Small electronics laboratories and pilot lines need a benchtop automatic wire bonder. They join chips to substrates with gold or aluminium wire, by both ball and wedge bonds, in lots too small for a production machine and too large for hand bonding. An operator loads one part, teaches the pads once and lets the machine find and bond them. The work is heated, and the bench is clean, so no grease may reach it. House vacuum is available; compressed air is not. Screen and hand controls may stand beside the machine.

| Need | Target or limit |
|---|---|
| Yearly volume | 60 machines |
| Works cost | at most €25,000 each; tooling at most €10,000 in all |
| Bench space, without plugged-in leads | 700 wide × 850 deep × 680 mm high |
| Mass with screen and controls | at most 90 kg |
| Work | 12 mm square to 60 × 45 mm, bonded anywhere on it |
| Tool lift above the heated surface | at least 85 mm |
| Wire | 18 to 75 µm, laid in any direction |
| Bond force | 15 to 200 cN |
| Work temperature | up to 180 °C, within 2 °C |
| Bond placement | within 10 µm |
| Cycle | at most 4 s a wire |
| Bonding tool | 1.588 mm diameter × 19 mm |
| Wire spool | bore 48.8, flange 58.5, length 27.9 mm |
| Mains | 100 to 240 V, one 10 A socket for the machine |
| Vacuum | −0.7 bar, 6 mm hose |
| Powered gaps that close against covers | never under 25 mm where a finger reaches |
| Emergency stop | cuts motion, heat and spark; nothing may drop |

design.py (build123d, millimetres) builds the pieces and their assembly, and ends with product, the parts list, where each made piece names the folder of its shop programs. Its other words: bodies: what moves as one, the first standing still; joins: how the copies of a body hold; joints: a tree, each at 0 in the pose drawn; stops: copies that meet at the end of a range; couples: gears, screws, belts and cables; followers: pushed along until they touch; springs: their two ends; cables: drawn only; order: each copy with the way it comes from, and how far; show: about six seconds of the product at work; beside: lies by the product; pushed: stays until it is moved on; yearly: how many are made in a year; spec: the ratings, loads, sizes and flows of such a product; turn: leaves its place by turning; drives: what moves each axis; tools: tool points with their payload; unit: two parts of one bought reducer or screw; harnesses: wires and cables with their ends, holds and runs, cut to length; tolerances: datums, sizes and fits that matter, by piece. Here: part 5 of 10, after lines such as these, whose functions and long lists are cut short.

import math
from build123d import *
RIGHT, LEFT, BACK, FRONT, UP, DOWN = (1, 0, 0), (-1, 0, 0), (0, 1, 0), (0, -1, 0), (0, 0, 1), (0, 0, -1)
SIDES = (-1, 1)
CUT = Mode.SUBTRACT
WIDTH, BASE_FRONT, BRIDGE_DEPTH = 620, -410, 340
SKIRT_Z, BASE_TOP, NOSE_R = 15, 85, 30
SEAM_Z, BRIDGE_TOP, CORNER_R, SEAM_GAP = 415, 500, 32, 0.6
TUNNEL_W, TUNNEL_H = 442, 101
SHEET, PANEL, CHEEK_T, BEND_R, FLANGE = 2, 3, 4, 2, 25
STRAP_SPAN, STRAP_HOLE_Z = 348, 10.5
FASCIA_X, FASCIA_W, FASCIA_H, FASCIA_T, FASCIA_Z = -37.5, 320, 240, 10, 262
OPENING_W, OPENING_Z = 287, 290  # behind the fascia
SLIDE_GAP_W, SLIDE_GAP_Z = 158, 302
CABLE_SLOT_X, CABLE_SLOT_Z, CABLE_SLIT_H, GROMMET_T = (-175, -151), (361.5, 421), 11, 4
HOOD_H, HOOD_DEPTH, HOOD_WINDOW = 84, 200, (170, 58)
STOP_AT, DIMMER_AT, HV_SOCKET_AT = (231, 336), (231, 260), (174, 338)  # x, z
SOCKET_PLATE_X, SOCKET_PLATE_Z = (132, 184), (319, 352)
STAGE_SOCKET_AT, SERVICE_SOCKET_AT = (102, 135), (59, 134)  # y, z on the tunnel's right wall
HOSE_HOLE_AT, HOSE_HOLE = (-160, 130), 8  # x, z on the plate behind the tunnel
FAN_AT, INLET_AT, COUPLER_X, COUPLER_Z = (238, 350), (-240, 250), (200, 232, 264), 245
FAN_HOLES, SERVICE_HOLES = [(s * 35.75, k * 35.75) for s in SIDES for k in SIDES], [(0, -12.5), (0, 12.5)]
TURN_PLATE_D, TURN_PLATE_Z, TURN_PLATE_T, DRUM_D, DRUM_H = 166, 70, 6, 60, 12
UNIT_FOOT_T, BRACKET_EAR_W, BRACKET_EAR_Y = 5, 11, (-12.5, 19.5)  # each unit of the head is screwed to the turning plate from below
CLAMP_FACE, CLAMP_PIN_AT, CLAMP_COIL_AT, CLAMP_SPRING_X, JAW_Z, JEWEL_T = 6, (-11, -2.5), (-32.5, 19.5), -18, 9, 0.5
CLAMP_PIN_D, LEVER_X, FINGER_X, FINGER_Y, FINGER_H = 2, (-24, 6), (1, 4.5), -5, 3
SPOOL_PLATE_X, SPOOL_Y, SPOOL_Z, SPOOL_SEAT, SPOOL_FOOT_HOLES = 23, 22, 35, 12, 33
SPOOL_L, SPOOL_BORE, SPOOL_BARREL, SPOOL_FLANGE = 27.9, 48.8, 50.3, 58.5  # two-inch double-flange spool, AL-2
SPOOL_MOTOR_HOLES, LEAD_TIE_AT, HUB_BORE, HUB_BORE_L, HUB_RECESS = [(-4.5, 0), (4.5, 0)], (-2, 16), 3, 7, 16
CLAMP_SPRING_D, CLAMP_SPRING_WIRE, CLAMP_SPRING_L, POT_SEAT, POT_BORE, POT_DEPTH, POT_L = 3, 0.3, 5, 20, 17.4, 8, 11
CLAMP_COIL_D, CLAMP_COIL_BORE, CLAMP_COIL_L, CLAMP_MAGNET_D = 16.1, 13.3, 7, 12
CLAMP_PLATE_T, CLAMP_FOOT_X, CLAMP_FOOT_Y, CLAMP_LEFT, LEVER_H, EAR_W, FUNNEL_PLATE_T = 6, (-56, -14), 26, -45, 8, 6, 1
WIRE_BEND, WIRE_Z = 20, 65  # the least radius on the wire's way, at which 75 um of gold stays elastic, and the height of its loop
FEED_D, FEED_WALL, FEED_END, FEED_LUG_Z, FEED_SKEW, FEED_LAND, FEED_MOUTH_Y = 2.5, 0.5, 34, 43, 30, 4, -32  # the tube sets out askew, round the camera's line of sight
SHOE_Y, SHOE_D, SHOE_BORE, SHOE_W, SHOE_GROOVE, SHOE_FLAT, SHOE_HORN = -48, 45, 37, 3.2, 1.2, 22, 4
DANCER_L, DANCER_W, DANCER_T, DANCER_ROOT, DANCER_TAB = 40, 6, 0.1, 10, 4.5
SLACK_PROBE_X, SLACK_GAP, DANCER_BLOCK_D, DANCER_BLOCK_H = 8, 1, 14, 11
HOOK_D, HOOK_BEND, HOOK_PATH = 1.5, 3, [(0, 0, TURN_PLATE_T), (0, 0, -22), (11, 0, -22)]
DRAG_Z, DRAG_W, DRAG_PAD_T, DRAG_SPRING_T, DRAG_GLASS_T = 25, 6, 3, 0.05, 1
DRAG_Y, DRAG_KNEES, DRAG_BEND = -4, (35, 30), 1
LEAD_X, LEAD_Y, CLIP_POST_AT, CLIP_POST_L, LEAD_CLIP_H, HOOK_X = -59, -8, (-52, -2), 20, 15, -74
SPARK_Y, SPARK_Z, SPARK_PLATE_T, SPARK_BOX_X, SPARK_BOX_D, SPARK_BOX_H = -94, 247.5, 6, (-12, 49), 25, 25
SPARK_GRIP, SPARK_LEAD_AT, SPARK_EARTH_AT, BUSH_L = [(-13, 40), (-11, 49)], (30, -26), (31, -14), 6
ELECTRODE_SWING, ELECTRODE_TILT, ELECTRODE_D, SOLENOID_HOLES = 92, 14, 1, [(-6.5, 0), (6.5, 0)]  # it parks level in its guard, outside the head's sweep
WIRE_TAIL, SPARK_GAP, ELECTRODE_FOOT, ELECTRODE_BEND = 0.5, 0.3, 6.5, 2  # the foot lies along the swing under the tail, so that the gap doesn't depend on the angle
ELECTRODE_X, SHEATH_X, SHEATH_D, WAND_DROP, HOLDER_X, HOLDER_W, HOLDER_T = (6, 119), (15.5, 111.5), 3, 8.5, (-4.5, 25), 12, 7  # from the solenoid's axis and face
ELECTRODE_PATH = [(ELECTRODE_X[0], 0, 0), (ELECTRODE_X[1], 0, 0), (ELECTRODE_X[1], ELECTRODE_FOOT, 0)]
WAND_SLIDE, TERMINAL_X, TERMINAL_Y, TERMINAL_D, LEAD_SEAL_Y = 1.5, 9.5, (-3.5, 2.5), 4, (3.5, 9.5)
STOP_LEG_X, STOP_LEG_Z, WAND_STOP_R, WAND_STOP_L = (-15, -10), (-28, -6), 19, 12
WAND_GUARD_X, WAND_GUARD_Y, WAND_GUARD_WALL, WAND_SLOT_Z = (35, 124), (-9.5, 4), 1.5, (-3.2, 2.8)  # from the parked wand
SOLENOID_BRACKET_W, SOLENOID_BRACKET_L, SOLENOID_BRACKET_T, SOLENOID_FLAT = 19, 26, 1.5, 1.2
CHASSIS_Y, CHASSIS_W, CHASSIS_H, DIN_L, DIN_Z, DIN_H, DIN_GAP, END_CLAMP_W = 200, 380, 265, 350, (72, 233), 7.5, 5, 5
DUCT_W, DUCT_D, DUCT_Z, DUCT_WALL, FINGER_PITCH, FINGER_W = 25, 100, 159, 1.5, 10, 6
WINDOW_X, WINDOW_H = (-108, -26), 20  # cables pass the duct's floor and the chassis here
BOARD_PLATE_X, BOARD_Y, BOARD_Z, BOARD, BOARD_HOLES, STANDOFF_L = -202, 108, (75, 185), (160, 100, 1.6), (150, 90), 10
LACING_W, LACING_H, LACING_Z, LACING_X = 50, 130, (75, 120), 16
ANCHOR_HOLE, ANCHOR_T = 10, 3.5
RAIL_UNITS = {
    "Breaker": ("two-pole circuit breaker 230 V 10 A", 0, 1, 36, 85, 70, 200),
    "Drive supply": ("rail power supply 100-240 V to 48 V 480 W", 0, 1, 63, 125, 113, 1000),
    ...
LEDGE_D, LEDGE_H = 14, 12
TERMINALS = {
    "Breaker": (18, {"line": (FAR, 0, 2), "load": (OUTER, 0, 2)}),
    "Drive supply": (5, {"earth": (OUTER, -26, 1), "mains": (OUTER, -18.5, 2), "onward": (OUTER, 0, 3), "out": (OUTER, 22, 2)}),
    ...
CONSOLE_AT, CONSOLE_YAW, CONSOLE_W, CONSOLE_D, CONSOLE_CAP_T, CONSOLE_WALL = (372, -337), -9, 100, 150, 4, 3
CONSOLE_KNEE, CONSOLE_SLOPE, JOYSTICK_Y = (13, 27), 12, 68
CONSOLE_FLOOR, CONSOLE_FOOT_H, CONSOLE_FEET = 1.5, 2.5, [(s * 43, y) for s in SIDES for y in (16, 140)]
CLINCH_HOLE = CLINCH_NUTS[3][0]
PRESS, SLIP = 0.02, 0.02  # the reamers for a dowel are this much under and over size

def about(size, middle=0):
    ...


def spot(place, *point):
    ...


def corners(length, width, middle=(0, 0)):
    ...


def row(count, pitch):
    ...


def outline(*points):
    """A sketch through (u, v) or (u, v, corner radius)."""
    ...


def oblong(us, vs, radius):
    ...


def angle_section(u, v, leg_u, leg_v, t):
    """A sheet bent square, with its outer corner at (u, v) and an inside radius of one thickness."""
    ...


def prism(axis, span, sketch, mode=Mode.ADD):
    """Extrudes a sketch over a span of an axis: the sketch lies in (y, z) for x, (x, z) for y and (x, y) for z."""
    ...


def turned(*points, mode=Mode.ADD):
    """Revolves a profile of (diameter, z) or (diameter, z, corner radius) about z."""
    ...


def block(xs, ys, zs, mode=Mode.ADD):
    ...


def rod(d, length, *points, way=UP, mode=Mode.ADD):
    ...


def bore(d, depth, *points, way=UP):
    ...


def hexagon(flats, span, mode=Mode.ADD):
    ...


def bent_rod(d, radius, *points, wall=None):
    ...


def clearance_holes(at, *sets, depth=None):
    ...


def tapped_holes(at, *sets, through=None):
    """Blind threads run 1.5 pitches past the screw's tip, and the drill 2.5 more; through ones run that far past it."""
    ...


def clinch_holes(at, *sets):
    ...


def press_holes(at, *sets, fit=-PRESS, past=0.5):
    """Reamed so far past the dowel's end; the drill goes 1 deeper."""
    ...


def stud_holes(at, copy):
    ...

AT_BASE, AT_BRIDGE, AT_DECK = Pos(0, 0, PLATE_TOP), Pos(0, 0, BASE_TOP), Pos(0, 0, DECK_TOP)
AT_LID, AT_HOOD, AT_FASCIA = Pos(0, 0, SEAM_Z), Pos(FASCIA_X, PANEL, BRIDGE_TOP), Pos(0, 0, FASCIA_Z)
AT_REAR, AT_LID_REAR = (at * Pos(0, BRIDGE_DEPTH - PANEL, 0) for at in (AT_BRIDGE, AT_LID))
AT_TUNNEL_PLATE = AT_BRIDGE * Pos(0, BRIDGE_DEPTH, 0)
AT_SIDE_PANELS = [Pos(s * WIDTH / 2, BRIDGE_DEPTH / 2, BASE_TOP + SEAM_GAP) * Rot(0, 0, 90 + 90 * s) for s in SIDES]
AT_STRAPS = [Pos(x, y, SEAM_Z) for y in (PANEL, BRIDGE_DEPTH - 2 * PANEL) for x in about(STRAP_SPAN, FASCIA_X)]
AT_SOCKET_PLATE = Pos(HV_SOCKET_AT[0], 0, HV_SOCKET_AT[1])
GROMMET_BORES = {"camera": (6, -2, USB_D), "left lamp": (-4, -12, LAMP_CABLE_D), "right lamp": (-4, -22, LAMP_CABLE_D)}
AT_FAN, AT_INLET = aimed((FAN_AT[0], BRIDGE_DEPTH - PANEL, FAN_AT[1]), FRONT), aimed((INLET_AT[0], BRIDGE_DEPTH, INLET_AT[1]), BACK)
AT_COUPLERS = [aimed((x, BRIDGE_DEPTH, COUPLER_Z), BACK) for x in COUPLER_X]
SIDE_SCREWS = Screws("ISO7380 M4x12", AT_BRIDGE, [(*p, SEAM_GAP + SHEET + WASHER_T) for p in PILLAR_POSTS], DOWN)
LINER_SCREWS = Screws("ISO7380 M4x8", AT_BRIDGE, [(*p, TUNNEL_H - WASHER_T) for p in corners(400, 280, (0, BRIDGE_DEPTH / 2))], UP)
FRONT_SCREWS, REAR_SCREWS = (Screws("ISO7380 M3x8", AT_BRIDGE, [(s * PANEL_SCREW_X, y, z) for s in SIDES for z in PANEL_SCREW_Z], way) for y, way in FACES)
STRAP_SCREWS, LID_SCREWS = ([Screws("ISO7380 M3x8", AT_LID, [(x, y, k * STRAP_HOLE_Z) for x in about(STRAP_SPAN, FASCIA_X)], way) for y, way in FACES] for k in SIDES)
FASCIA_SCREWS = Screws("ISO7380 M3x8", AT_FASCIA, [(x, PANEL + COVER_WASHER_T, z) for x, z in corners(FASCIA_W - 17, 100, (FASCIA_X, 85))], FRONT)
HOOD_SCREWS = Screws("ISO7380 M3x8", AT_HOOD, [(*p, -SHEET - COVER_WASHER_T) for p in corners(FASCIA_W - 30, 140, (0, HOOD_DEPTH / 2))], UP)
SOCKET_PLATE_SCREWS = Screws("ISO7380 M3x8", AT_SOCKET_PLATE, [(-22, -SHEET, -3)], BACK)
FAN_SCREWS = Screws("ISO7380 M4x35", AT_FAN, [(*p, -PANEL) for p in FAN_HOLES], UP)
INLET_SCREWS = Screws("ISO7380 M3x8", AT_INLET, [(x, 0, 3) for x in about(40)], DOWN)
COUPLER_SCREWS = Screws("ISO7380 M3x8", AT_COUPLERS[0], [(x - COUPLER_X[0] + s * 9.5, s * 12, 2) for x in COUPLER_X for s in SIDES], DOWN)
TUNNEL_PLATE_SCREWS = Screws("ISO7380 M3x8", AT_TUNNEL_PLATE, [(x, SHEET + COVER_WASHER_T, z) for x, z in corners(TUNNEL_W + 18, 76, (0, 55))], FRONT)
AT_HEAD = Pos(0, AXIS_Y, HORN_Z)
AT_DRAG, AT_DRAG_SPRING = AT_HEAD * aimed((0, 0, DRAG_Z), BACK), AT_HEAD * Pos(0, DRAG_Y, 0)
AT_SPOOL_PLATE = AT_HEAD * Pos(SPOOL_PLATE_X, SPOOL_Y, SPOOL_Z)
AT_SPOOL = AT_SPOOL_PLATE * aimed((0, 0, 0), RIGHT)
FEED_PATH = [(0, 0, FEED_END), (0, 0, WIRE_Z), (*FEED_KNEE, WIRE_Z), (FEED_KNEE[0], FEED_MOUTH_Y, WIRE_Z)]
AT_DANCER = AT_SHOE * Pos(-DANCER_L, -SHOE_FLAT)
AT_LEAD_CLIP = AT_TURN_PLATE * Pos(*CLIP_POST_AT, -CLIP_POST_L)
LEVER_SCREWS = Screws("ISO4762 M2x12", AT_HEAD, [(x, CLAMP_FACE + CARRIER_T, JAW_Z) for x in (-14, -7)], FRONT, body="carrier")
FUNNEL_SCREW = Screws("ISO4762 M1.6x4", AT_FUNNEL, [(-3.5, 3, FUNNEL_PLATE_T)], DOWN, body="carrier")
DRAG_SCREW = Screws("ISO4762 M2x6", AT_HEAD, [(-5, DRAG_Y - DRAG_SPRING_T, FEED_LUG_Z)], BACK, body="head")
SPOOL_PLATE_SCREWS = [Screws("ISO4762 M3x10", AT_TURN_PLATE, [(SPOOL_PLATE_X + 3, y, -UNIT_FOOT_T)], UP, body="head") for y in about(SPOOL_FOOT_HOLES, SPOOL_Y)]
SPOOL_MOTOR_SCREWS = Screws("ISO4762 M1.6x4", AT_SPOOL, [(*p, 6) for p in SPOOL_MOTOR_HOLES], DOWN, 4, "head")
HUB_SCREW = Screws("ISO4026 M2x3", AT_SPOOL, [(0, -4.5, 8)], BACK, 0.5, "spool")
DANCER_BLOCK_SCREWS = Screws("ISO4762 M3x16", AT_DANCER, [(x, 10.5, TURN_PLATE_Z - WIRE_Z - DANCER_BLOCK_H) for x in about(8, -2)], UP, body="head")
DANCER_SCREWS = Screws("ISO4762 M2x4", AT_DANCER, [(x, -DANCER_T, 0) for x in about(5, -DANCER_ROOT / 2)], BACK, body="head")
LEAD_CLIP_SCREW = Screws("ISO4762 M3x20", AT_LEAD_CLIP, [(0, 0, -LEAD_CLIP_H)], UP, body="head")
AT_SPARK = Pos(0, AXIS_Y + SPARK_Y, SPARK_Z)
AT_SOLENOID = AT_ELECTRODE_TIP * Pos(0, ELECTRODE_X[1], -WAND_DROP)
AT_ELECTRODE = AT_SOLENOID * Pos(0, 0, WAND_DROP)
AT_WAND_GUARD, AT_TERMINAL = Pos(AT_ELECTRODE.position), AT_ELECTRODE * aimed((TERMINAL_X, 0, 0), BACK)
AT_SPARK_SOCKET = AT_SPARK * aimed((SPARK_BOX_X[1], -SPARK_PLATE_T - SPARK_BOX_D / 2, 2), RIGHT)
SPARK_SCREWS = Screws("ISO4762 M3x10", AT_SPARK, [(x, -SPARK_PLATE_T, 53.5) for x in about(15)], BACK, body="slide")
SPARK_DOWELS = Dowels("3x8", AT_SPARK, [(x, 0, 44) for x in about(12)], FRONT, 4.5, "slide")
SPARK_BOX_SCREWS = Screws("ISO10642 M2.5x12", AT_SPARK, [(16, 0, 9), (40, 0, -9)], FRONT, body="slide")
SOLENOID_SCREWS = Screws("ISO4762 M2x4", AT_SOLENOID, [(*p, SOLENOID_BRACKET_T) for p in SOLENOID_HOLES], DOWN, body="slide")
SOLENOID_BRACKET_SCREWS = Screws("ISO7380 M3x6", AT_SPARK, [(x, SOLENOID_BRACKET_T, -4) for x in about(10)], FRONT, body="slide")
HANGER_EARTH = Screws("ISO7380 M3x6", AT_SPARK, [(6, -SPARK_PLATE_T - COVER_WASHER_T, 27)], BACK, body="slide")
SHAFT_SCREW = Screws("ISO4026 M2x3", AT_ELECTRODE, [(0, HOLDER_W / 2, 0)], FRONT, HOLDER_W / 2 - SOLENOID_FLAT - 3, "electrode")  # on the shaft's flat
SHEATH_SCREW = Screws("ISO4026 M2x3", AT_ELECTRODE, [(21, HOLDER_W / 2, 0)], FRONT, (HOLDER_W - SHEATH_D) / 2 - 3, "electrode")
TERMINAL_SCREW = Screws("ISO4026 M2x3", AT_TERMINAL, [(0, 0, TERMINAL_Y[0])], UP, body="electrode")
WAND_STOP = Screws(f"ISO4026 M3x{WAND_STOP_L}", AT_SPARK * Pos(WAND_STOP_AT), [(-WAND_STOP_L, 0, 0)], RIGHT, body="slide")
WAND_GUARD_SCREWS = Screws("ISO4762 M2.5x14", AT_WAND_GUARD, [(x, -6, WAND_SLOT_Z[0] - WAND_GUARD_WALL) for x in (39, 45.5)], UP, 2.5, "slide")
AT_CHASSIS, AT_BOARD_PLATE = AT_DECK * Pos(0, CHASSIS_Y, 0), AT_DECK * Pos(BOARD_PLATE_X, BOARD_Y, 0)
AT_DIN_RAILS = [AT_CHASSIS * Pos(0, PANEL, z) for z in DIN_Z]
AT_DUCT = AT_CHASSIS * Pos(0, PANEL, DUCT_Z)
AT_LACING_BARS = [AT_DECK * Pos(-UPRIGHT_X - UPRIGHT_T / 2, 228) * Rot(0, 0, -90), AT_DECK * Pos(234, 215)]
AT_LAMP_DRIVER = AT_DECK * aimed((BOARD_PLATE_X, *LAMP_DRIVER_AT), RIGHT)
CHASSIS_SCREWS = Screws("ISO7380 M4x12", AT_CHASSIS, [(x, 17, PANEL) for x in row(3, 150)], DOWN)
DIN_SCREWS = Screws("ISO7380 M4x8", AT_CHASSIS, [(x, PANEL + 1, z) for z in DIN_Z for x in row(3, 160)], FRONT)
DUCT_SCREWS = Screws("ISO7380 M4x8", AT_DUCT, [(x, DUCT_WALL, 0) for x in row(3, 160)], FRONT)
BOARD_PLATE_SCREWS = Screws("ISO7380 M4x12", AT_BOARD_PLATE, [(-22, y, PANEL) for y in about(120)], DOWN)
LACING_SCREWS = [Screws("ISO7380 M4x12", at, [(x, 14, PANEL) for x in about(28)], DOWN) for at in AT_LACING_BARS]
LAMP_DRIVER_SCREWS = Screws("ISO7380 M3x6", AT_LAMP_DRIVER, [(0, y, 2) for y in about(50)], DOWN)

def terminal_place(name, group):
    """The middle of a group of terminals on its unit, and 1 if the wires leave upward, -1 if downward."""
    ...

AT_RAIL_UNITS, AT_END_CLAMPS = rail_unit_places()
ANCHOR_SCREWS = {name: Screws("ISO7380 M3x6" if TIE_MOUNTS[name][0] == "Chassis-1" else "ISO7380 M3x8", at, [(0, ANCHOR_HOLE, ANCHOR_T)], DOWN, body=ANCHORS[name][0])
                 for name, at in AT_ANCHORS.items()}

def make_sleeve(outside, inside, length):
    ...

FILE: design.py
def make_wire_funnel():
    with BuildPart() as funnel:
        turned((0.3, 0), (2, 0), (2, FUNNEL_PLATE_T), (3.5, FUNNEL_PLATE_T), (3.5, 3.5), (2.8, 3.5), (0.3, FUNNEL_PLATE_T))
    return funnel.part


def make_fixed_lever():
    tip, root = FINGER_X
    with BuildPart() as lever:
        block(LEVER_X, (JEWEL_T, CLAMP_FACE), about(LEVER_H, JAW_Z))
        for s in SIDES:  # ears for the pivot pin
            block(about(EAR_W, CLAMP_PIN_AT[0]), (-5.5, CLAMP_FACE), (JAW_Z + s * LEVER_H / 2, JAW_Z + s * 6))
        prism("z", about(FINGER_H, JAW_Z), outline((tip, JEWEL_T), (root, JEWEL_T, 1.1), (root, FINGER_Y, 1.1), (tip, FINGER_Y), (tip, -6.5), (LEVER_X[1], -6.5, 2),
                                                   (LEVER_X[1], CLAMP_FACE), (tip, CLAMP_FACE)))  # stop finger
        bore(CLAMP_PIN_D - PRESS, 12, (*CLAMP_PIN_AT, JAW_Z - 6))
        bore(3.3, CLAMP_SPRING_L - 2 * JEWEL_T, (CLAMP_SPRING_X, JEWEL_T, JAW_Z), way=BACK)
        tapped_holes(AT_HEAD, LEVER_SCREWS, through=0.5)
        tapped_holes(AT_HEAD, FUNNEL_SCREW)
    return lever.part


def make_moving_lever():
    (left, right), top = about(CLAMP_COIL_D + 2, CLAMP_COIL_AT[0]), CLAMP_COIL_AT[1] + CLAMP_COIL_D / 2 + 1
    low, high = about(LEVER_H - 0.1, JAW_Z)
    with BuildPart() as lever:
        prism("y", (-4.5, -JEWEL_T), outline((3, low + 2), (3, high - 2), (-8, high), (right, high, 1.6), (right, top, 6), (left, top, 6), (left, high), (-24, low), (-8, low)))
        bore(CLAMP_PIN_D + 0.05, 12, (*CLAMP_PIN_AT, JAW_Z - 6))
    return lever.part


def make_clamp_spring():
    return make_sleeve(CLAMP_SPRING_D, CLAMP_SPRING_D - 2 * CLAMP_SPRING_WIRE, CLAMP_SPRING_L)


def make_clamp_coil():
    return make_sleeve(CLAMP_COIL_D, CLAMP_COIL_BORE, CLAMP_COIL_L)


def make_clamp_pot():
    with BuildPart() as pot:
        turned((POT_BORE, 0), (POT_SEAT - 0.05, 0), (POT_SEAT - 0.05, POT_L), (0, POT_L), (0, POT_DEPTH), (POT_BORE, POT_DEPTH))
    return pot.part


def make_feed_tube():
    with BuildPart() as tube:  # takes the wire level from the dancer, and turns it down onto the tool's axis; its ends are fire-polished
        bent_rod(FEED_D, WIRE_BEND, *FEED_PATH, wall=FEED_WALL)
    return tube.part


def make_dancer_block():
    end, top = SLACK_PROBE_X + 4.5, TURN_PLATE_Z - WIRE_Z
    with BuildPart() as mount:
        prism("z", (top - DANCER_BLOCK_H, top), outline((-DANCER_ROOT, 0), (0, 0), (0, 6, 3.2), (end, 6), (end, DANCER_BLOCK_D), (-DANCER_ROOT, DANCER_BLOCK_D)))
        bore(4, DANCER_BLOCK_D, (SLACK_PROBE_X, 0, 0), way=BACK)  # M4 x 0.5 for the slack probe
        clearance_holes(AT_DANCER, DANCER_BLOCK_SCREWS)
        tapped_holes(AT_DANCER, DANCER_SCREWS)
    return mount.part


def make_dancer():
    """Holds a loop of wire out, and gives 7 of it at a pull of 0.8 cN; the spool pays out until the slack probe finds the blade nearly straight again."""
    with BuildPart() as blade:
        prism("y", (-DANCER_T, 0), oblong((-DANCER_ROOT, DANCER_L + DANCER_TAB), about(DANCER_W), 1))
        clearance_holes(AT_DANCER, DANCER_SCREWS)
    return blade.part


def make_dancer_shoe():
    side = [(SHOE_BORE, -SHOE_W / 2), (SHOE_D, -SHOE_W / 2), (SHOE_D, -SHOE_GROOVE / 2), (2 * WIRE_BEND, -SHOE_GROOVE / 2)]
    with BuildPart() as shoe:  # turns the wire back toward the feed tube; the blade on its flat bridges the groove and keeps the wire in
        turned(*side, *[(d, -z) for d, z in reversed(side)])
        block(about(SHOE_D + 2), (-SHOE_FLAT, SHOE_HORN), about(SHOE_W), Mode.INTERSECT)
    return shoe.part


def make_drag_spring():
    half, low, top = DRAG_W / 2, DRAG_Z - DRAG_W / 2, FEED_LUG_Z + 3
    t, crank, (upper, lower) = DRAG_SPRING_T, -DRAG_PAD_T - DRAG_Y, DRAG_KNEES
    mitre = t * math.tan(math.atan2(crank, upper - lower) / 2)
    with BuildPart() as spring:  # presses the wire between a felt pad and a glass plate, lightly enough for wire of 17 um
        prism("x", (-8, half), outline((0, top), (-t, top), (-t, upper - mitre, DRAG_BEND + t), (crank - t, lower - mitre, DRAG_BEND), (crank - t, low),
                                       (crank, low), (crank, lower, DRAG_BEND + t), (0, upper, DRAG_BEND)))
        prism("y", (-t, crank), outline((-half, low, 1), (half, low, 1), (half, top, 1), (-8, top, 1), (-8, top - 6, 1), (-half, top - 9, 3)), Mode.INTERSECT)
        clearance_holes(AT_DRAG_SPRING, DRAG_SCREW)
    return spring.part


def make_spool_plate():
    top, end = TURN_PLATE_Z - SPOOL_Z, SPOOL_FOOT_HOLES / 2 + 4.5
    side = [(10, -10, 4), (10, top - UNIT_FOOT_T, 3.2), (end, top - UNIT_FOOT_T), (end, top)]
    with BuildPart() as plate:
        prism("x", (0, 6), outline(*side, *[(-y, *rest) for y, *rest in reversed(side)]))
        bore(4.1, 6, way=RIGHT)
        clearance_holes(AT_SPOOL_PLATE, SPOOL_MOTOR_SCREWS)
        bore(14, 4, (6, 0, 0), way=LEFT)
        bore(3.2, 6, *[(0, LEAD_TIE_AT[0], z) for z in about(6, LEAD_TIE_AT[1])], way=RIGHT)  # bridge for a cable tie
        clearance_holes(AT_SPOOL_PLATE, *SPOOL_PLATE_SCREWS)
    return plate.part


def make_spool_motor():
    with BuildPart() as motor:
        block(about(12), about(10), (-9, 0))
        prism("z", (-24, -9), oblong(about(12), about(10), 3.5))
        rod(4, 0.7)
        bore(3.06, 8.7, (0, 0, -8))
        tapped_holes(AT_SPOOL, SPOOL_MOTOR_SCREWS, through=0.6)
    return motor.part


def make_spool_shaft():
    with BuildPart() as shaft:
        rod(3, 18, (0, 0, -8))
        block(about(3), (-2, -1), (2, 10), CUT)
    return shaft.part


def make_spool_hub():
    end, seat = SPOOL_SEAT + SPOOL_L - 1, 4 + HUB_BORE_L
    with BuildPart() as hub:  # takes a two-inch spool, bore 48.8
        turned((HUB_BORE, 4), (9, 4), (9, SPOOL_SEAT - 2), (54, SPOOL_SEAT - 2), (54, SPOOL_SEAT), (SPOOL_BORE - 0.1, SPOOL_SEAT), (SPOOL_BORE - 0.1, end - 1.5), (SPOOL_BORE - 1.5, end),
               (44, end), (44, end - HUB_RECESS), (3, end - HUB_RECESS), (3, SPOOL_SEAT + 2), (2.5, SPOOL_SEAT + 2), (2.5, seat + 1), (HUB_BORE - 0.2, seat + 1),
               (HUB_BORE - 0.2, seat), (HUB_BORE, seat))
        tapped_holes(AT_SPOOL, HUB_SCREW, through=0.5)
    return hub.part


def make_spool_screw():
    with BuildPart() as screw:
        turned((0, -25), (3, -25), (3, 0), (12, 0), (12, 2.5, 0.5), (0, 2.5))
    return screw.part


def make_spool():
    with BuildPart() as spool:
        turned((SPOOL_BORE, 0), (SPOOL_FLANGE, 0), (SPOOL_FLANGE, 0.8), (SPOOL_BARREL, 0.8), (SPOOL_BARREL, SPOOL_L - 0.8), (SPOOL_FLANGE, SPOOL_L - 0.8),
               (SPOOL_FLANGE, SPOOL_L), (SPOOL_BORE, SPOOL_L))
    return spool.part


def make_spool_disc():
    return make_sleeve(54, 3.4, SHEET)


def make_clip_post():
    with BuildPart() as post:
        hexagon(5.5, (0, CLIP_POST_L))
        rod(3, 6, (0, 0, CLIP_POST_L))
        bore(3, 7)
    return post.part


def make_lead_clip():
    x, y = LEAD_X - CLIP_POST_AT[0], LEAD_Y - CLIP_POST_AT[1]
    with BuildPart() as clip:
        prism("z", (-LEAD_CLIP_H, 0), oblong((x - 3, 4.5), (y - 3, 4.5), 1.5))
        bore(2.5, LEAD_CLIP_H, (x, y, 0), way=DOWN)
        clearance_holes(AT_LEAD_CLIP, LEAD_CLIP_SCREW)
    return clip.part


def make_lead_hook():
    with BuildPart() as hook:
        bent_rod(HOOK_D, HOOK_BEND, *HOOK_PATH)
    return hook.part


# ---------------------------------------------------------------- spark unit


def make_spark_hanger():
    (left, right), half, (outer, inner), (foot, knee) = SPARK_BOX_X, SPARK_BOX_H / 2, STOP_LEG_X, STOP_LEG_Z
    leg = [(left, knee, 3), (outer, -half, 3), (outer, foot, 2), (inner, foot, 2), (inner, -half, 2.6)]  # carries the wand's stop screw
    with BuildPart() as hanger:
        prism("y", (-SPARK_PLATE_T, 0), outline(*leg, (right, -half), (right, half), (-left, half, 3), (-left, 60, 5), (left, 60, 5)))
        prism("x", about(18), outline(*SPARK_GRIP, *[(-SPARK_PLATE_T, z) for _, z in reversed(SPARK_GRIP)]))  # finger grip
        clearance_holes(AT_SPARK, SPARK_SCREWS, SPARK_BOX_SCREWS)
        tapped_holes(AT_SPARK, SOLENOID_BRACKET_SCREWS, HANGER_EARTH, WAND_STOP, through=2)
        press_holes(AT_SPARK, SPARK_DOWELS)
    return hanger.part


def make_spark_box():
    back, depth, wall, (low, high) = -SPARK_PLATE_T, SPARK_BOX_D - 2, SPARK_BOX_X[1] - 6, about(SPARK_BOX_H)
    floor = low + BUSH_L
    with BuildPart() as box:
        prism("y", (back - SPARK_BOX_D, back), oblong(SPARK_BOX_X, (low, high), 2))
        prism("y", (back - depth, back), outline((-10, low), (10, low), (10, floor), (wall, floor, 4.2), (wall, 10, 4.2), (25, 10, 4.2), (21, 6), (-10, 6, 4.2)), CUT)  # open under the solenoid
        bore(3, BUSH_L, (*SPARK_LEAD_AT, low))  # lead to the electrode
        bore(4.5, 3, (*SPARK_EARTH_AT, high), way=DOWN)  # earth wires
        with Locations(AT_SPARK.inverse() * AT_SPARK_SOCKET):
            bore(10, 10, way=DOWN)
        tapped_holes(AT_SPARK, SPARK_BOX_SCREWS, WAND_GUARD_SCREWS)
    return box.part


def make_solenoid_bracket():
    t, tilt = SOLENOID_BRACKET_T, math.radians(ELECTRODE_TILT)
    _, y, z = spot(AT_SPARK.inverse() * AT_SOLENOID)
    knee = z + y * math.tan(tilt)
    end = (-SOLENOID_BRACKET_L * math.cos(tilt), knee + SOLENOID_BRACKET_L * math.sin(tilt))
    with BuildPart() as bracket:  # leans the solenoid, so that the electrode rises as it swings away
        prism("x", about(SOLENOID_BRACKET_W), outline((0, 0), (0, knee, t), end, (end[0] - t * math.sin(tilt), end[1] - t * math.cos(tilt)),
                                                      (t, knee - t * math.tan(math.pi / 4 + tilt / 2), 2 * t), (t, 0)))
        with Locations(AT_SPARK.inverse() * AT_SOLENOID):
            bore(4.5, t)
        clearance_holes(AT_SPARK, SOLENOID_SCREWS, SOLENOID_BRACKET_SCREWS)
    return bracket.part


def make_lead_bush():
    with BuildPart() as bush:
        turned((1.2, -BUSH_L - 1.5), (2.6, -BUSH_L - 1.5), (3.6, -BUSH_L), (3, -BUSH_L), (3, 0), (4.5, 0), (4.5, 1), (1.2, 1))
    return bush.part


def make_solenoid():
    with BuildPart() as case:
        rod(19, 13, way=DOWN)
        bore(3.06, 11, way=DOWN)
        tapped_holes(AT_SOLENOID, SOLENOID_SCREWS, through=1)
    return case.part


def make_solenoid_shaft():
    end = WAND_DROP + HOLDER_T / 2
    with BuildPart() as shaft:
        rod(3, end + 11, (0, 0, -11))
        block(about(3), (SOLENOID_FLAT, 2), (2, end), CUT)
    return shaft.part


def make_electrode_holder():
    """Slides on the shaft to the spark's gap, and the wand in it until its foot lies under the tool."""
    with BuildPart() as holder:
        prism("z", about(HOLDER_T), oblong(HOLDER_X, about(HOLDER_W), 2))
        bore(3, HOLDER_T, (0, 0, -HOLDER_T / 2))
        for d, end in ((SHEATH_D, TERMINAL_X), (ELECTRODE_D + 0.5, ELECTRODE_X[0] - WAND_SLIDE)):
            bore(d, HOLDER_X[1], (end, 0, 0), way=RIGHT)
        bore(TERMINAL_D, HOLDER_W, (TERMINAL_X, TERMINAL_Y[0], 0), way=BACK)  # the live terminal and its screw lie sunk, out of a finger's reach
        bore(2.4, HOLDER_W, (TERMINAL_X, 0, 0), way=FRONT)
        tapped_holes(AT_ELECTRODE, SHAFT_SCREW, SHEATH_SCREW, through=0.5)
    return holder.part


def make_electrode_terminal():
    with BuildPart() as terminal:  # the lead is soldered to its end; the electrode slides through it, and is clamped by its screw
        rod(TERMINAL_D - 0.05, TERMINAL_Y[1] - TERMINAL_Y[0], (0, 0, TERMINAL_Y[0]))
        bore(ELECTRODE_D + 0.1, TERMINAL_D, (-TERMINAL_D / 2, 0, -0.05), way=RIGHT)
        tapped_holes(AT_TERMINAL, TERMINAL_SCREW)
    return terminal.part


def make_electrode():
    with BuildPart() as electrode:
        bent_rod(ELECTRODE_D, ELECTRODE_BEND, *ELECTRODE_PATH)
    return electrode.part


def make_wand_guard():
    """The wand parks in its slot, which is too narrow for a finger."""
    (root, end), (front, back), (floor, roof), wall = WAND_GUARD_X, WAND_GUARD_Y, WAND_SLOT_Z, WAND_GUARD_WALL
    pad = SPARK_Z - SPARK_BOX_H / 2 - AT_WAND_GUARD.position.Z
    with BuildPart() as guard:
        prism("y", WAND_GUARD_Y, outline((root, floor - wall), (end, floor - wall, 4), (end, roof + wall, 4), (SPARK_BOX_X[1] + 6, roof + wall, 5), (SPARK_BOX_X[1], pad), (root, pad)))
        prism("y", (-SHEATH_D / 2 - 0.5, back), oblong((0, end - wall), WAND_SLOT_Z, 2.6), CUT)
        prism("y", (front + wall, back), oblong((SHEATH_X[1], end - wall), WAND_SLOT_Z, 2.6), CUT)  # for the electrode's foot
        clearance_holes(AT_WAND_GUARD, WAND_GUARD_SCREWS)
    return guard.part


def make_spark_socket():
    with BuildPart() as socket:
        prism("z", (0, 4), oblong(about(SPARK_BOX_D), about(SPARK_BOX_H, -2), 2))
        rod(10, 8, way=DOWN)
        rod(8, 10)
    return socket.part


def make_spark_plug():
    with BuildPart() as plug:
        turned((8, 0), (11, 0), (11, 9), (9, 9), (9, 10), (13, 10), (13, 21, 3), (8, 25), (0, 25), (0, 7), (8, 7))
    return plug.part


# ---------------------------------------------------------------- bridge covers and what they carry

PANEL_H = SEAM_Z - SEAM_GAP - BASE_TOP
LID_H = BRIDGE_TOP - SEAM_Z
OPENING_X = about(OPENING_W, FASCIA_X)


def make_front_panel():
    with BuildPart() as panel:
        block(about(WIDTH), (0, PANEL), (SEAM_GAP, PANEL_H))
        prism("y", (0, PANEL), oblong(about(TUNNEL_W), (-10, TUNNEL_H), BEND_R), CUT)
        prism("y", (0, PANEL), oblong(OPENING_X, (OPENING_Z - BASE_TOP, PANEL_H + 10), 6), CUT)
        for (x, z), d in ((STOP_AT, 22.3), (DIMMER_AT, 10.2), (HV_SOCKET_AT, 10.2)):
            bore(d, PANEL, (x, 0, z - BASE_TOP), way=BACK)
        clearance_holes(AT_BRIDGE, FRONT_SCREWS, STRAP_SCREWS[0], FASCIA_SCREWS)
        tapped_holes(AT_BRIDGE, SOCKET_PLATE_SCREWS)
        stud_holes(AT_BRIDGE, "Front panel-1")
    return panel.part


def make_rear_panel():
    with BuildPart() as panel:
        block(about(WIDTH), (0, PANEL), (SEAM_GAP, PANEL_H))
        prism("y", (0, PANEL), oblong(about(TUNNEL_W), (-10, TUNNEL_H), BEND_R), CUT)
        with BuildSketch(Plane.XZ):
            with Locations((-120, 265)), GridLocations(10, 1, 30, 1):  # air inlet
                SlotOverall(60, 4, rotation=90)
            with Locations((-70, 138)), GridLocations(10, 1, 14, 1):  # room air to the underside of the supplies
                SlotOverall(40, 4, rotation=90)
            for x in row(9, 8):  # fan grille
                with Locations((FAN_AT[0] + x, FAN_AT[1] - BASE_TOP)):
                    SlotOverall(2 * round(math.sqrt(38**2 - x**2)), 4.5, rotation=90)
            with Locations((INLET_AT[0], INLET_AT[1] - BASE_TOP)):
                RectangleRounded(28.5, 48.5, 2)
            with Locations(*[(x, COUPLER_Z - BASE_TOP) for x in COUPLER_X]):
                Circle(12)
        extrude(amount=-PANEL, mode=CUT)
        clearance_holes(AT_REAR, REAR_SCREWS, STRAP_SCREWS[1], FAN_SCREWS)
        tapped_holes(AT_REAR, INLET_SCREWS, COUPLER_SCREWS, TUNNEL_PLATE_SCREWS)
        stud_holes(AT_REAR, "Rear panel-1")
    return panel.part


def make_side_panel():
    half, outer = BRIDGE_DEPTH / 2 - PANEL, BEND_R + SHEET
    foot = 2 * (half - FLANGE - 5)
    with BuildPart() as panel:
        prism("z", (0, PANEL_H), outline((FLANGE, -half), (0, -half, outer), (0, half, outer), (FLANGE, half), (FLANGE, half - SHEET),
                                                   (SHEET, half - SHEET, BEND_R), (SHEET, SHEET - half, BEND_R), (FLANGE, SHEET - half)))
        block((0, SHEET), about(foot + 2 * SHEET), (0, 6), CUT)  # reliefs beside the foot flange
        prism("y", about(foot), angle_section(0, 0, FLANGE, 8, SHEET))
        clinch_holes(AT_SIDE_PANELS[0], FRONT_SCREWS, REAR_SCREWS)
        clearance_holes(AT_SIDE_PANELS[0], SIDE_SCREWS)
    return panel.part


def arch(width, height, radius):
    """The section of a sheet bent over at both sides, by its outside."""
    x = width / 2
    return outline((-x, 0), (-x, height, radius), (x, height, radius), (x, 0), (x - SHEET, 0),
                   (x - SHEET, height - SHEET, radius - SHEET), (SHEET - x, height - SHEET, radius - SHEET), (SHEET - x, 0))


def make_tunnel_liner():
    wall = (TUNNEL_W / 2, TUNNEL_W / 2 + SHEET)
    with BuildPart() as liner:
        prism("y", (PANEL, BRIDGE_DEPTH - PANEL), Pos(0, SEAM_GAP) * arch(TUNNEL_W + 2 * SHEET, TUNNEL_H + SHEET - SEAM_GAP, BEND_R + SHEET))
        bore(20.2, SHEET, (wall[0], STAGE_SOCKET_AT[0], STAGE_SOCKET_AT[1] - BASE_TOP), way=RIGHT)
        for width, length in ((11.4, 20.5), (3.2, 28.2)):  # rear-mount cut-out for a D-sub 9, slotted for its jack posts
            prism("x", wall, oblong(about(width, SERVICE_SOCKET_AT[0]), about(length, SERVICE_SOCKET_AT[1] - BASE_TOP), 1.5), CUT)
        clearance_holes(AT_BRIDGE, LINER_SCREWS)
    return liner.part


def make_tunnel_plate():
    """Keeps hands from the table at the tunnel's rear, and lets the vacuum hose through."""
    x, z = HOSE_HOLE_AT
    with BuildPart() as plate:
        prism("y", (0, SHEET), oblong(about(TUNNEL_W + 36), (SEAM_GAP, TUNNEL_H + 8), 3))
        bore(HOSE_HOLE, SHEET, (x, 0, z - BASE_TOP), way=BACK)
        clearance_holes(AT_TUNNEL_PLATE, TUNNEL_PLATE_SCREWS)
    return plate.part


def make_lid():
    with BuildPart() as lid:
        prism("y", (PANEL, BRIDGE_DEPTH - PANEL), arch(WIDTH, LID_H, CORNER_R))
        prism("z", (0, LID_H), oblong(about(FASCIA_W - 2 * FLANGE, FASCIA_X), (-10, HOOD_DEPTH - 10), 6), CUT)
        clearance_holes(AT_LID, HOOD_SCREWS)
    return lid.part


def lid_front(outer_x, inner_x):
    with BuildPart() as plate:
        prism("y", (0, PANEL), outline((outer_x, 0), (inner_x, 0), (inner_x, LID_H), (outer_x, LID_H, CORNER_R)))
        clearance_holes(AT_LID, LID_SCREWS[0])
    return plate.part


def make_lid_left_front():
    return lid_front(-WIDTH / 2, OPENING_X[0])


def make_lid_right_front():
    return lid_front(WIDTH / 2, OPENING_X[1])


def end_plate(width, height):
    return outline((-width / 2, 0), (width / 2, 0), (width / 2, height, CORNER_R), (-width / 2, height, CORNER_R))


def make_lid_back():
    with BuildPart() as plate:
        prism("y", (0, PANEL), end_plate(WIDTH, LID_H))
        clearance_holes(AT_LID_REAR, LID_SCREWS[1])
        stud_holes(AT_LID_REAR, "Lid back-1")
    return plate.part


def make_strap():
    with BuildPart() as strap:
        prism("y", (0, PANEL), oblong(about(16), about(2 * STRAP_HOLE_Z + 16), 3))
        tapped_holes(AT_STRAPS[0], STRAP_SCREWS[0], LID_SCREWS[0])
    return strap.part


def make_hood():
    span = (PANEL, HOOD_DEPTH - PANEL)
    with BuildPart() as hood:
        prism("y", span, arch(FASCIA_W, HOOD_H, CORNER_R))
        block(about(FASCIA_W), span, (0, 6), CUT)
        for s in SIDES:
            prism("y", span, angle_section(s * FASCIA_W / 2, 0, -s * FLANGE, 8, SHEET))
        clinch_holes(AT_HOOD, HOOD_SCREWS)
    return hood.part


def make_hood_front():
    with BuildPart() as plate:
        prism("y", (0, PANEL), end_plate(FASCIA_W, HOOD_H))
        prism("y", (0, PANEL), oblong(about(HOOD_WINDOW[0], -FASCIA_X), (-20, HOOD_WINDOW[1]), 12), CUT)
    return plate.part


def make_hood_back():
    with BuildPart() as plate:
        prism("y", (0, PANEL), end_plate(FASCIA_W, HOOD_H))
    return plate.part

def make_fascia():
    through = (-FASCIA_T, 0)
    (left, right), (low, high) = CABLE_SLOT_X, (z - FASCIA_Z for z in CABLE_SLOT_Z)
    edge = FASCIA_X - FASCIA_W / 2
    with BuildPart() as fascia:
        prism("y", through, oblong(about(FASCIA_W, FASCIA_X), (0, FASCIA_H), CORNER_R))
        prism("y", through, oblong(about(SLIDE_GAP_W), (SLIDE_GAP_Z - FASCIA_Z, FASCIA_H + 20), 6), CUT)
        prism("y", through, outline((edge, low), (right, low, 5), (right, high, 11), (left, high, 11), (left, low + CABLE_SLIT_H), (edge, low + CABLE_SLIT_H)), CUT)
        chamfer(fascia.faces().sort_by(Axis.Y)[0].edges(), 1)
        tapped_holes(AT_FASCIA, FASCIA_SCREWS)
    return fascia.part


def make_cable_grommet():
    with BuildPart() as grommet:
        prism("y", (0, GROMMET_T), oblong(about(35), about(72), 3))
        for x, z, d in GROMMET_BORES.values():
            bore(d, GROMMET_T, (x, 0, z), way=BACK)
        x, z, _ = GROMMET_BORES["camera"]
        block(about(0.6, x), (0, GROMMET_T), (z, 40), CUT)  # the camera lead's moulded plug is pushed through this slit
    return grommet.part


def make_socket_plate():
    with BuildPart() as plate:
        prism("y", (-SHEET, 0), oblong([x - HV_SOCKET_AT[0] for x in SOCKET_PLATE_X], [z - HV_SOCKET_AT[1] for z in SOCKET_PLATE_Z], 4))
        bore(10.2, SHEET, way=FRONT)
        clearance_holes(AT_SOCKET_PLATE, SOCKET_PLATE_SCREWS)
    return plate.part


def make_stop_switch():
    with BuildPart() as switch:
        turned((0, -42), (20, -42), (20, -14), (22, -14), (22, 0), (57, 0), (57, 1.5), (32, 2), (30, 14), (18.1, 14), (18.1, 2), (0, 2))
    return switch.part


def make_stop_button():
    with BuildPart() as button:
        turned((0, 6), (18, 6), (18, 18), (36, 18), (40, 21), (40, 29, 4), (22, 32), (0, 32))
        with BuildSketch(Plane.XY.offset(30.5)):  # the arrows of the twist release
            for a in (10, 130, 250):
                SlotArc(CenterArc((0, 0), 12, a, 85, mode=Mode.PRIVATE), 2.5)
        extrude(amount=2, dir=UP, mode=CUT)
    return button.part


def make_dimmer():
    with BuildPart() as dimmer:
        turned((0, -14), (10, -14), (10, 0), (16, 0), (16, 2), (6.06, 2), (6.06, -8), (0, -8))
    return dimmer.part


def make_dimmer_knob():
    with BuildPart() as knob:
        turned((0, -8), (6, -8), (6, 2.2), (13.5, 2.2), (13, 13, 1), (0, 13))
    return knob.part


def make_hv_socket():
    with BuildPart() as socket:
        turned((0, -20), (10, -20), (10, 0), (15, 0), (15, 3), (8, 3), (8, 9), (0, 9))
    return socket.part


def make_hv_plug():
    with BuildPart() as plug:
        turned((8, 0), (16, 0), (16, 10), (14, 11), (14, 27, 4), (0, 27), (0, 7), (8, 7))
        rod(13, 18, (0, 0, 19), way=FRONT)
        rod(11, 25, (0, 0, 19), way=FRONT)
    return plug.part


def make_stage_socket():
    with BuildPart() as socket:
        turned((0, -16), (20, -16), (20, 0), (27, 0), (27, 2), (18, 2), (18, 11), (0, 11))
    return socket.part


def make_stage_plug():
    with BuildPart() as plug:
        turned((18, 0), (29, 0), (29, 18), (25, 19), (25, 21), (28, 22), (28, 25), (25, 26), (25, 28), (29, 29), (29, 42, 4), (20, 50), (7, 50), (6, 60), (0, 60), (0, 10), (18, 10))
    return plug.part


def make_service_socket():
    with BuildPart() as socket:  # nine-way D-sub, behind the wall
        block(about(12.5), about(31), (-9, -SHEET))
        prism("z", (-SHEET, 6 - SHEET), outline((-3.95, -8.6, 2.5), (3.95, -7.2, 2.5), (3.95, 7.2, 2.5), (-3.95, 8.6, 2.5)))
        bore(3, 9, *[(*p, 0) for p in SERVICE_HOLES], way=DOWN)
    return socket.part


def make_jack_post():
    with BuildPart() as jack:
        hexagon(4.75, (0, 6 - SHEET))
        rod(3, 6, way=DOWN)
        bore(2.85, 3.5, (0, 0, 6 - SHEET), way=DOWN)  # 4-40 UNC
    return jack.part


def make_fan():
    with BuildPart() as fan:
        prism("z", (0, 25), oblong(about(80), about(80), 4))
        bore(76, 25)
        rod(32, 24, (0, 0, 1))
        block(about(78), about(4), (22, 25))
        block(about(4), about(78), (22, 25))
        with PolarLocations(25.5, 7), Locations(Pos(0, 0, 11) * Rot(40, 0, 0)):
            Box(22, 18, 1.2)
        clearance_holes(AT_FAN, FAN_SCREWS)
    return fan.part


def make_mains_inlet():
    with BuildPart() as inlet:
        prism("z", (0, 3), oblong(about(48), about(56), 4))
        prism("z", (-45, 0), oblong(about(28), about(48), 2))
        prism("z", (-13, 3), outline((-12, 21), (12, 21), (12, 10), (7, 5), (-7, 5), (-12, 10)), CUT)  # IEC C14
        for x, y in ((-7, 15), (0, 11), (7, 15)):
            block(about(2, x), about(4, y), (-13, -1))
        prism("x", about(18), outline((-22, 3), (-9, 3), (-9, 7), (-22, 4)))  # rocker switch
        clearance_holes(AT_INLET, INLET_SCREWS)
    return inlet.part


def make_coupler():
    with BuildPart() as coupler:
        prism("z", (0, 2), oblong(about(26), about(31), 3.5))
        rod(23.6, 28, way=DOWN)
        block(about(14), about(6), (-10, 2), CUT)
        clearance_holes(AT_COUPLERS[0], COUPLER_SCREWS)
    return coupler.part


# ---------------------------------------------------------------- electronics


def make_chassis():
    x = CHASSIS_W / 2
    with BuildPart() as chassis:
        prism("z", (0, CHASSIS_H), outline((-x, FLANGE), (-x, 0, 2 * PANEL), (x, 0, 2 * PANEL), (x, FLANGE), (x - PANEL, FLANGE),
                                           (x - PANEL, PANEL, PANEL), (PANEL - x, PANEL, PANEL), (PANEL - x, FLANGE)))
        block(about(CHASSIS_W - 24), (0, PANEL), (0, 9), CUT)  # reliefs beside the foot flange
        prism("x", about(CHASSIS_W - 30), angle_section(0, 0, FLANGE + PANEL, 12, PANEL))
        prism("y", (0, PANEL), Pos(0, DUCT_Z) * cable_window(1), CUT)
        clearance_holes(AT_CHASSIS, CHASSIS_SCREWS)
        clinch_holes(AT_CHASSIS, DIN_SCREWS, DUCT_SCREWS)
        tapped_holes(AT_CHASSIS, ANCHOR_SCREWS["head chassis"], ANCHOR_SCREWS["turn chassis"], through=1)
        stud_holes(AT_CHASSIS, "Chassis-1")
    return chassis.part


def cable_window(grow=0):
    return oblong((WINDOW_X[0] - grow, WINDOW_X[1] + grow), about(WINDOW_H + 2 * grow), 6 + grow)


def make_edge_guard():
    with BuildPart() as guard:
        prism("y", (-PANEL, 0), cable_window(1))
        prism("y", (-PANEL - 1, -PANEL), cable_window(4))
        prism("y", (-PANEL - 1, 0), cable_window(), CUT)
    return guard.part


def make_duct():
    """A finger is broken out wherever wires come in."""
    half, inside = DUCT_W / 2, DUCT_W / 2 - DUCT_WALL
    side = [(0, half), (DUCT_D - 3, half), (DUCT_D - 3, half + 0.6), (DUCT_D, half), (DUCT_D, inside), (DUCT_WALL, inside)]
    with BuildPart() as duct:
        prism("x", about(DIN_L), outline(*side, *[(y, -z) for y, z in reversed(side)]))
        prism("y", (0, DUCT_WALL), cable_window(), CUT)
        for rail, s in enumerate(SIDES):
            entries = [at.position.X + x for name, unit in RAIL_UNITS.items() if unit[1] == rail for at in AT_RAIL_UNITS[name] for _, x, _ in TERMINALS[name][1].values()]
            with BuildSketch() as slots, Locations((0, 10)):
                Rectangle(DIN_L, DUCT_D, align=(Align.CENTER, Align.MIN))
                with Locations(*[(x, 0) for x in row(DIN_L // FINGER_PITCH, FINGER_PITCH) if all(abs(x - entry) > 7 for entry in entries)]):
                    Rectangle(FINGER_W, DUCT_D, align=(Align.CENTER, Align.MIN), mode=CUT)
            extrude(slots.sketch, s * DUCT_W, mode=CUT)
        clearance_holes(AT_DUCT, DUCT_SCREWS)
    return duct.part


def make_duct_cover():
    half = DUCT_W / 2
    side = [(1.2, half + 1.8), (-5, half + 1.8), (-5, half + 0.7), (-3.05, half + 0.1), (-3.05, half + 0.65), (0, half + 0.65)]
    with BuildPart() as cover:
        prism("x", about(DIN_L), outline(*side, *[(y, -z) for y, z in reversed(side)]))
    return cover.part


def make_rail_bus():
    first, last = (AT_RAIL_UNITS[name][0].position.X + s * RAIL_UNITS[name][3] / 2 for name, s in zip(("Axis drive", "Heater controller"), SIDES))
    with BuildPart() as bus:
        block((first, last), (1, DIN_H), about(25))
        block((first, last), (1, 4), about(22), CUT)
    return bus.part


def make_din_rail():
    half = [(13.5, 0), (13.5, DIN_H - 1), (17.5, DIN_H - 1), (17.5, DIN_H), (12.5, DIN_H), (12.5, 1)]
    with BuildPart() as rail:  # top-hat rail 35 x 7.5
        prism("x", about(DIN_L), outline(*[(y, z) for z, y in half], *[(y, -z) for z, y in reversed(half)]))
        clearance_holes(AT_DIN_RAILS[0], DIN_SCREWS)
    return rail.part


def rail_case(width, height, depth):
    with BuildPart() as unit:
        block(about(width), (-4, depth), about(height))
        prism("x", about(width), outline((0, -17.55), (0, 17.55), (-1.05, 17.55), (-1.05, 16.9), (-4, 18), (-4, -18), (-1.05, -16.9), (-1.05, -17.55)), CUT)  # clip for the top-hat rail
        for s in SIDES:  # terminal ledges
            block(about(width), (depth - LEDGE_D, depth), (s * height / 2, s * (height / 2 - LEDGE_H)), CUT)
    return unit.part


def make_rail_unit(name):
    width, height, depth = RAIL_UNITS[name][3:6]
    pitch, groups = TERMINALS[name]
    with BuildPart() as unit:
        add(rail_case(width, height, depth))
        for group, (_, _, count) in groups.items():  # wire entries
            (x, y, z), side = terminal_place(name, group)
            bore(min(4, pitch - 1.2), 4, *[(x + u, y, z) for u in row(count, pitch)], way=(0, 0, -side))
        if "supply" in name:  # vents
            with Locations(*[(0, y, z) for y in range(12, depth - 20, 8) for z in about(height)]):
                Box(width - 10, 4, 3, mode=CUT)
        if name == "Breaker":  # its lever
            block(about(width - 8), (depth, depth + 9), (2, 8))
    return unit.part


def make_flanged_unit(size, at, screws):
    width, depth, height = size
    with BuildPart() as unit:
        prism("y", about(depth), oblong(about(width), (0, height), 3))
        block(about(width + 24), about(depth - 20), (0, 2))
        clearance_holes(at, screws)
    return unit.part


def make_lamp_driver():
    with BuildPart() as driver:
        block(about(50), about(40), (0, 22))
        block(about(20), about(58), (0, 2))
        clearance_holes(AT_LAMP_DRIVER, LAMP_DRIVER_SCREWS)
    return driver.part


def make_tie_mount():
    with BuildPart() as mount:
        prism("z", (0, 1.2), oblong(about(12), about(12), 1.5))
        block(about(8), about(5), (0, 4))
        block(about(3.5), about(5), (1.2, 2.8), CUT)
    return mount.part


def make_tie_anchor():
    with BuildPart() as anchor:
        add(make_tie_mount())
        prism("z", (0, ANCHOR_T), oblong(about(10), (5, ANCHOR_HOLE + 4), 1.5))
        bore(3.4, ANCHOR_T, (0, ANCHOR_HOLE, 0))
    return anchor.part


def make_lacing_bar():
    with BuildPart() as bar:  # holds the cables where they rise from the deck
        prism("x", about(LACING_W), angle_section(0, 0, 22, LACING_H, PANEL))
        fillet(bar.edges().filter_by(Axis.Y).group_by(Axis.Z)[-1], 5)
        clearance_holes(AT_LACING_BARS[1], LACING_SCREWS[1])
    return bar.part


def make_board_plate():
    with BuildPart() as plate:
        prism("y", about(BOARD[0] + 10), angle_section(0, 0, -30, BOARD_Z[1] + BOARD[1] / 2 + 5, PANEL))
        bore(CLINCH_HOLE, PANEL, *[(0, *p) for z in BOARD_Z for p in corners(*BOARD_HOLES, (0, z))], way=LEFT)
        clearance_holes(AT_BOARD_PLATE, BOARD_PLATE_SCREWS)
        tapped_holes(AT_BOARD_PLATE, LAMP_DRIVER_SCREWS)
    return plate.part


def eurocard():
    with BuildPart() as board:
        prism("z", (0, BOARD[2]), oblong(about(BOARD[0]), about(BOARD[1]), 2))
        bore(3.2, BOARD[2], *[(*p, 0) for p in corners(*BOARD_HOLES)])
    return board.part


def make_ultrasonic_board():
    return eurocard()


def make_head_board():
    return eurocard()


# ---------------------------------------------------------------- console and monitor


def console_outline(grow=0):
    y, z = CONSOLE_KNEE
    ridge = z + (CONSOLE_D - y) * math.tan(math.radians(CONSOLE_SLOPE))
    with BuildSketch() as section:
        Polygon((7, CONSOLE_FLOOR), (CONSOLE_D, CONSOLE_FLOOR), (CONSOLE_D, ridge), CONSOLE_KNEE, (1.5, 14), align=None)
        if grow:
            offset(amount=grow, kind=Kind.INTERSECTION)
        fillet(section.vertices(), max(2 + grow, 1))
    return section.sketch
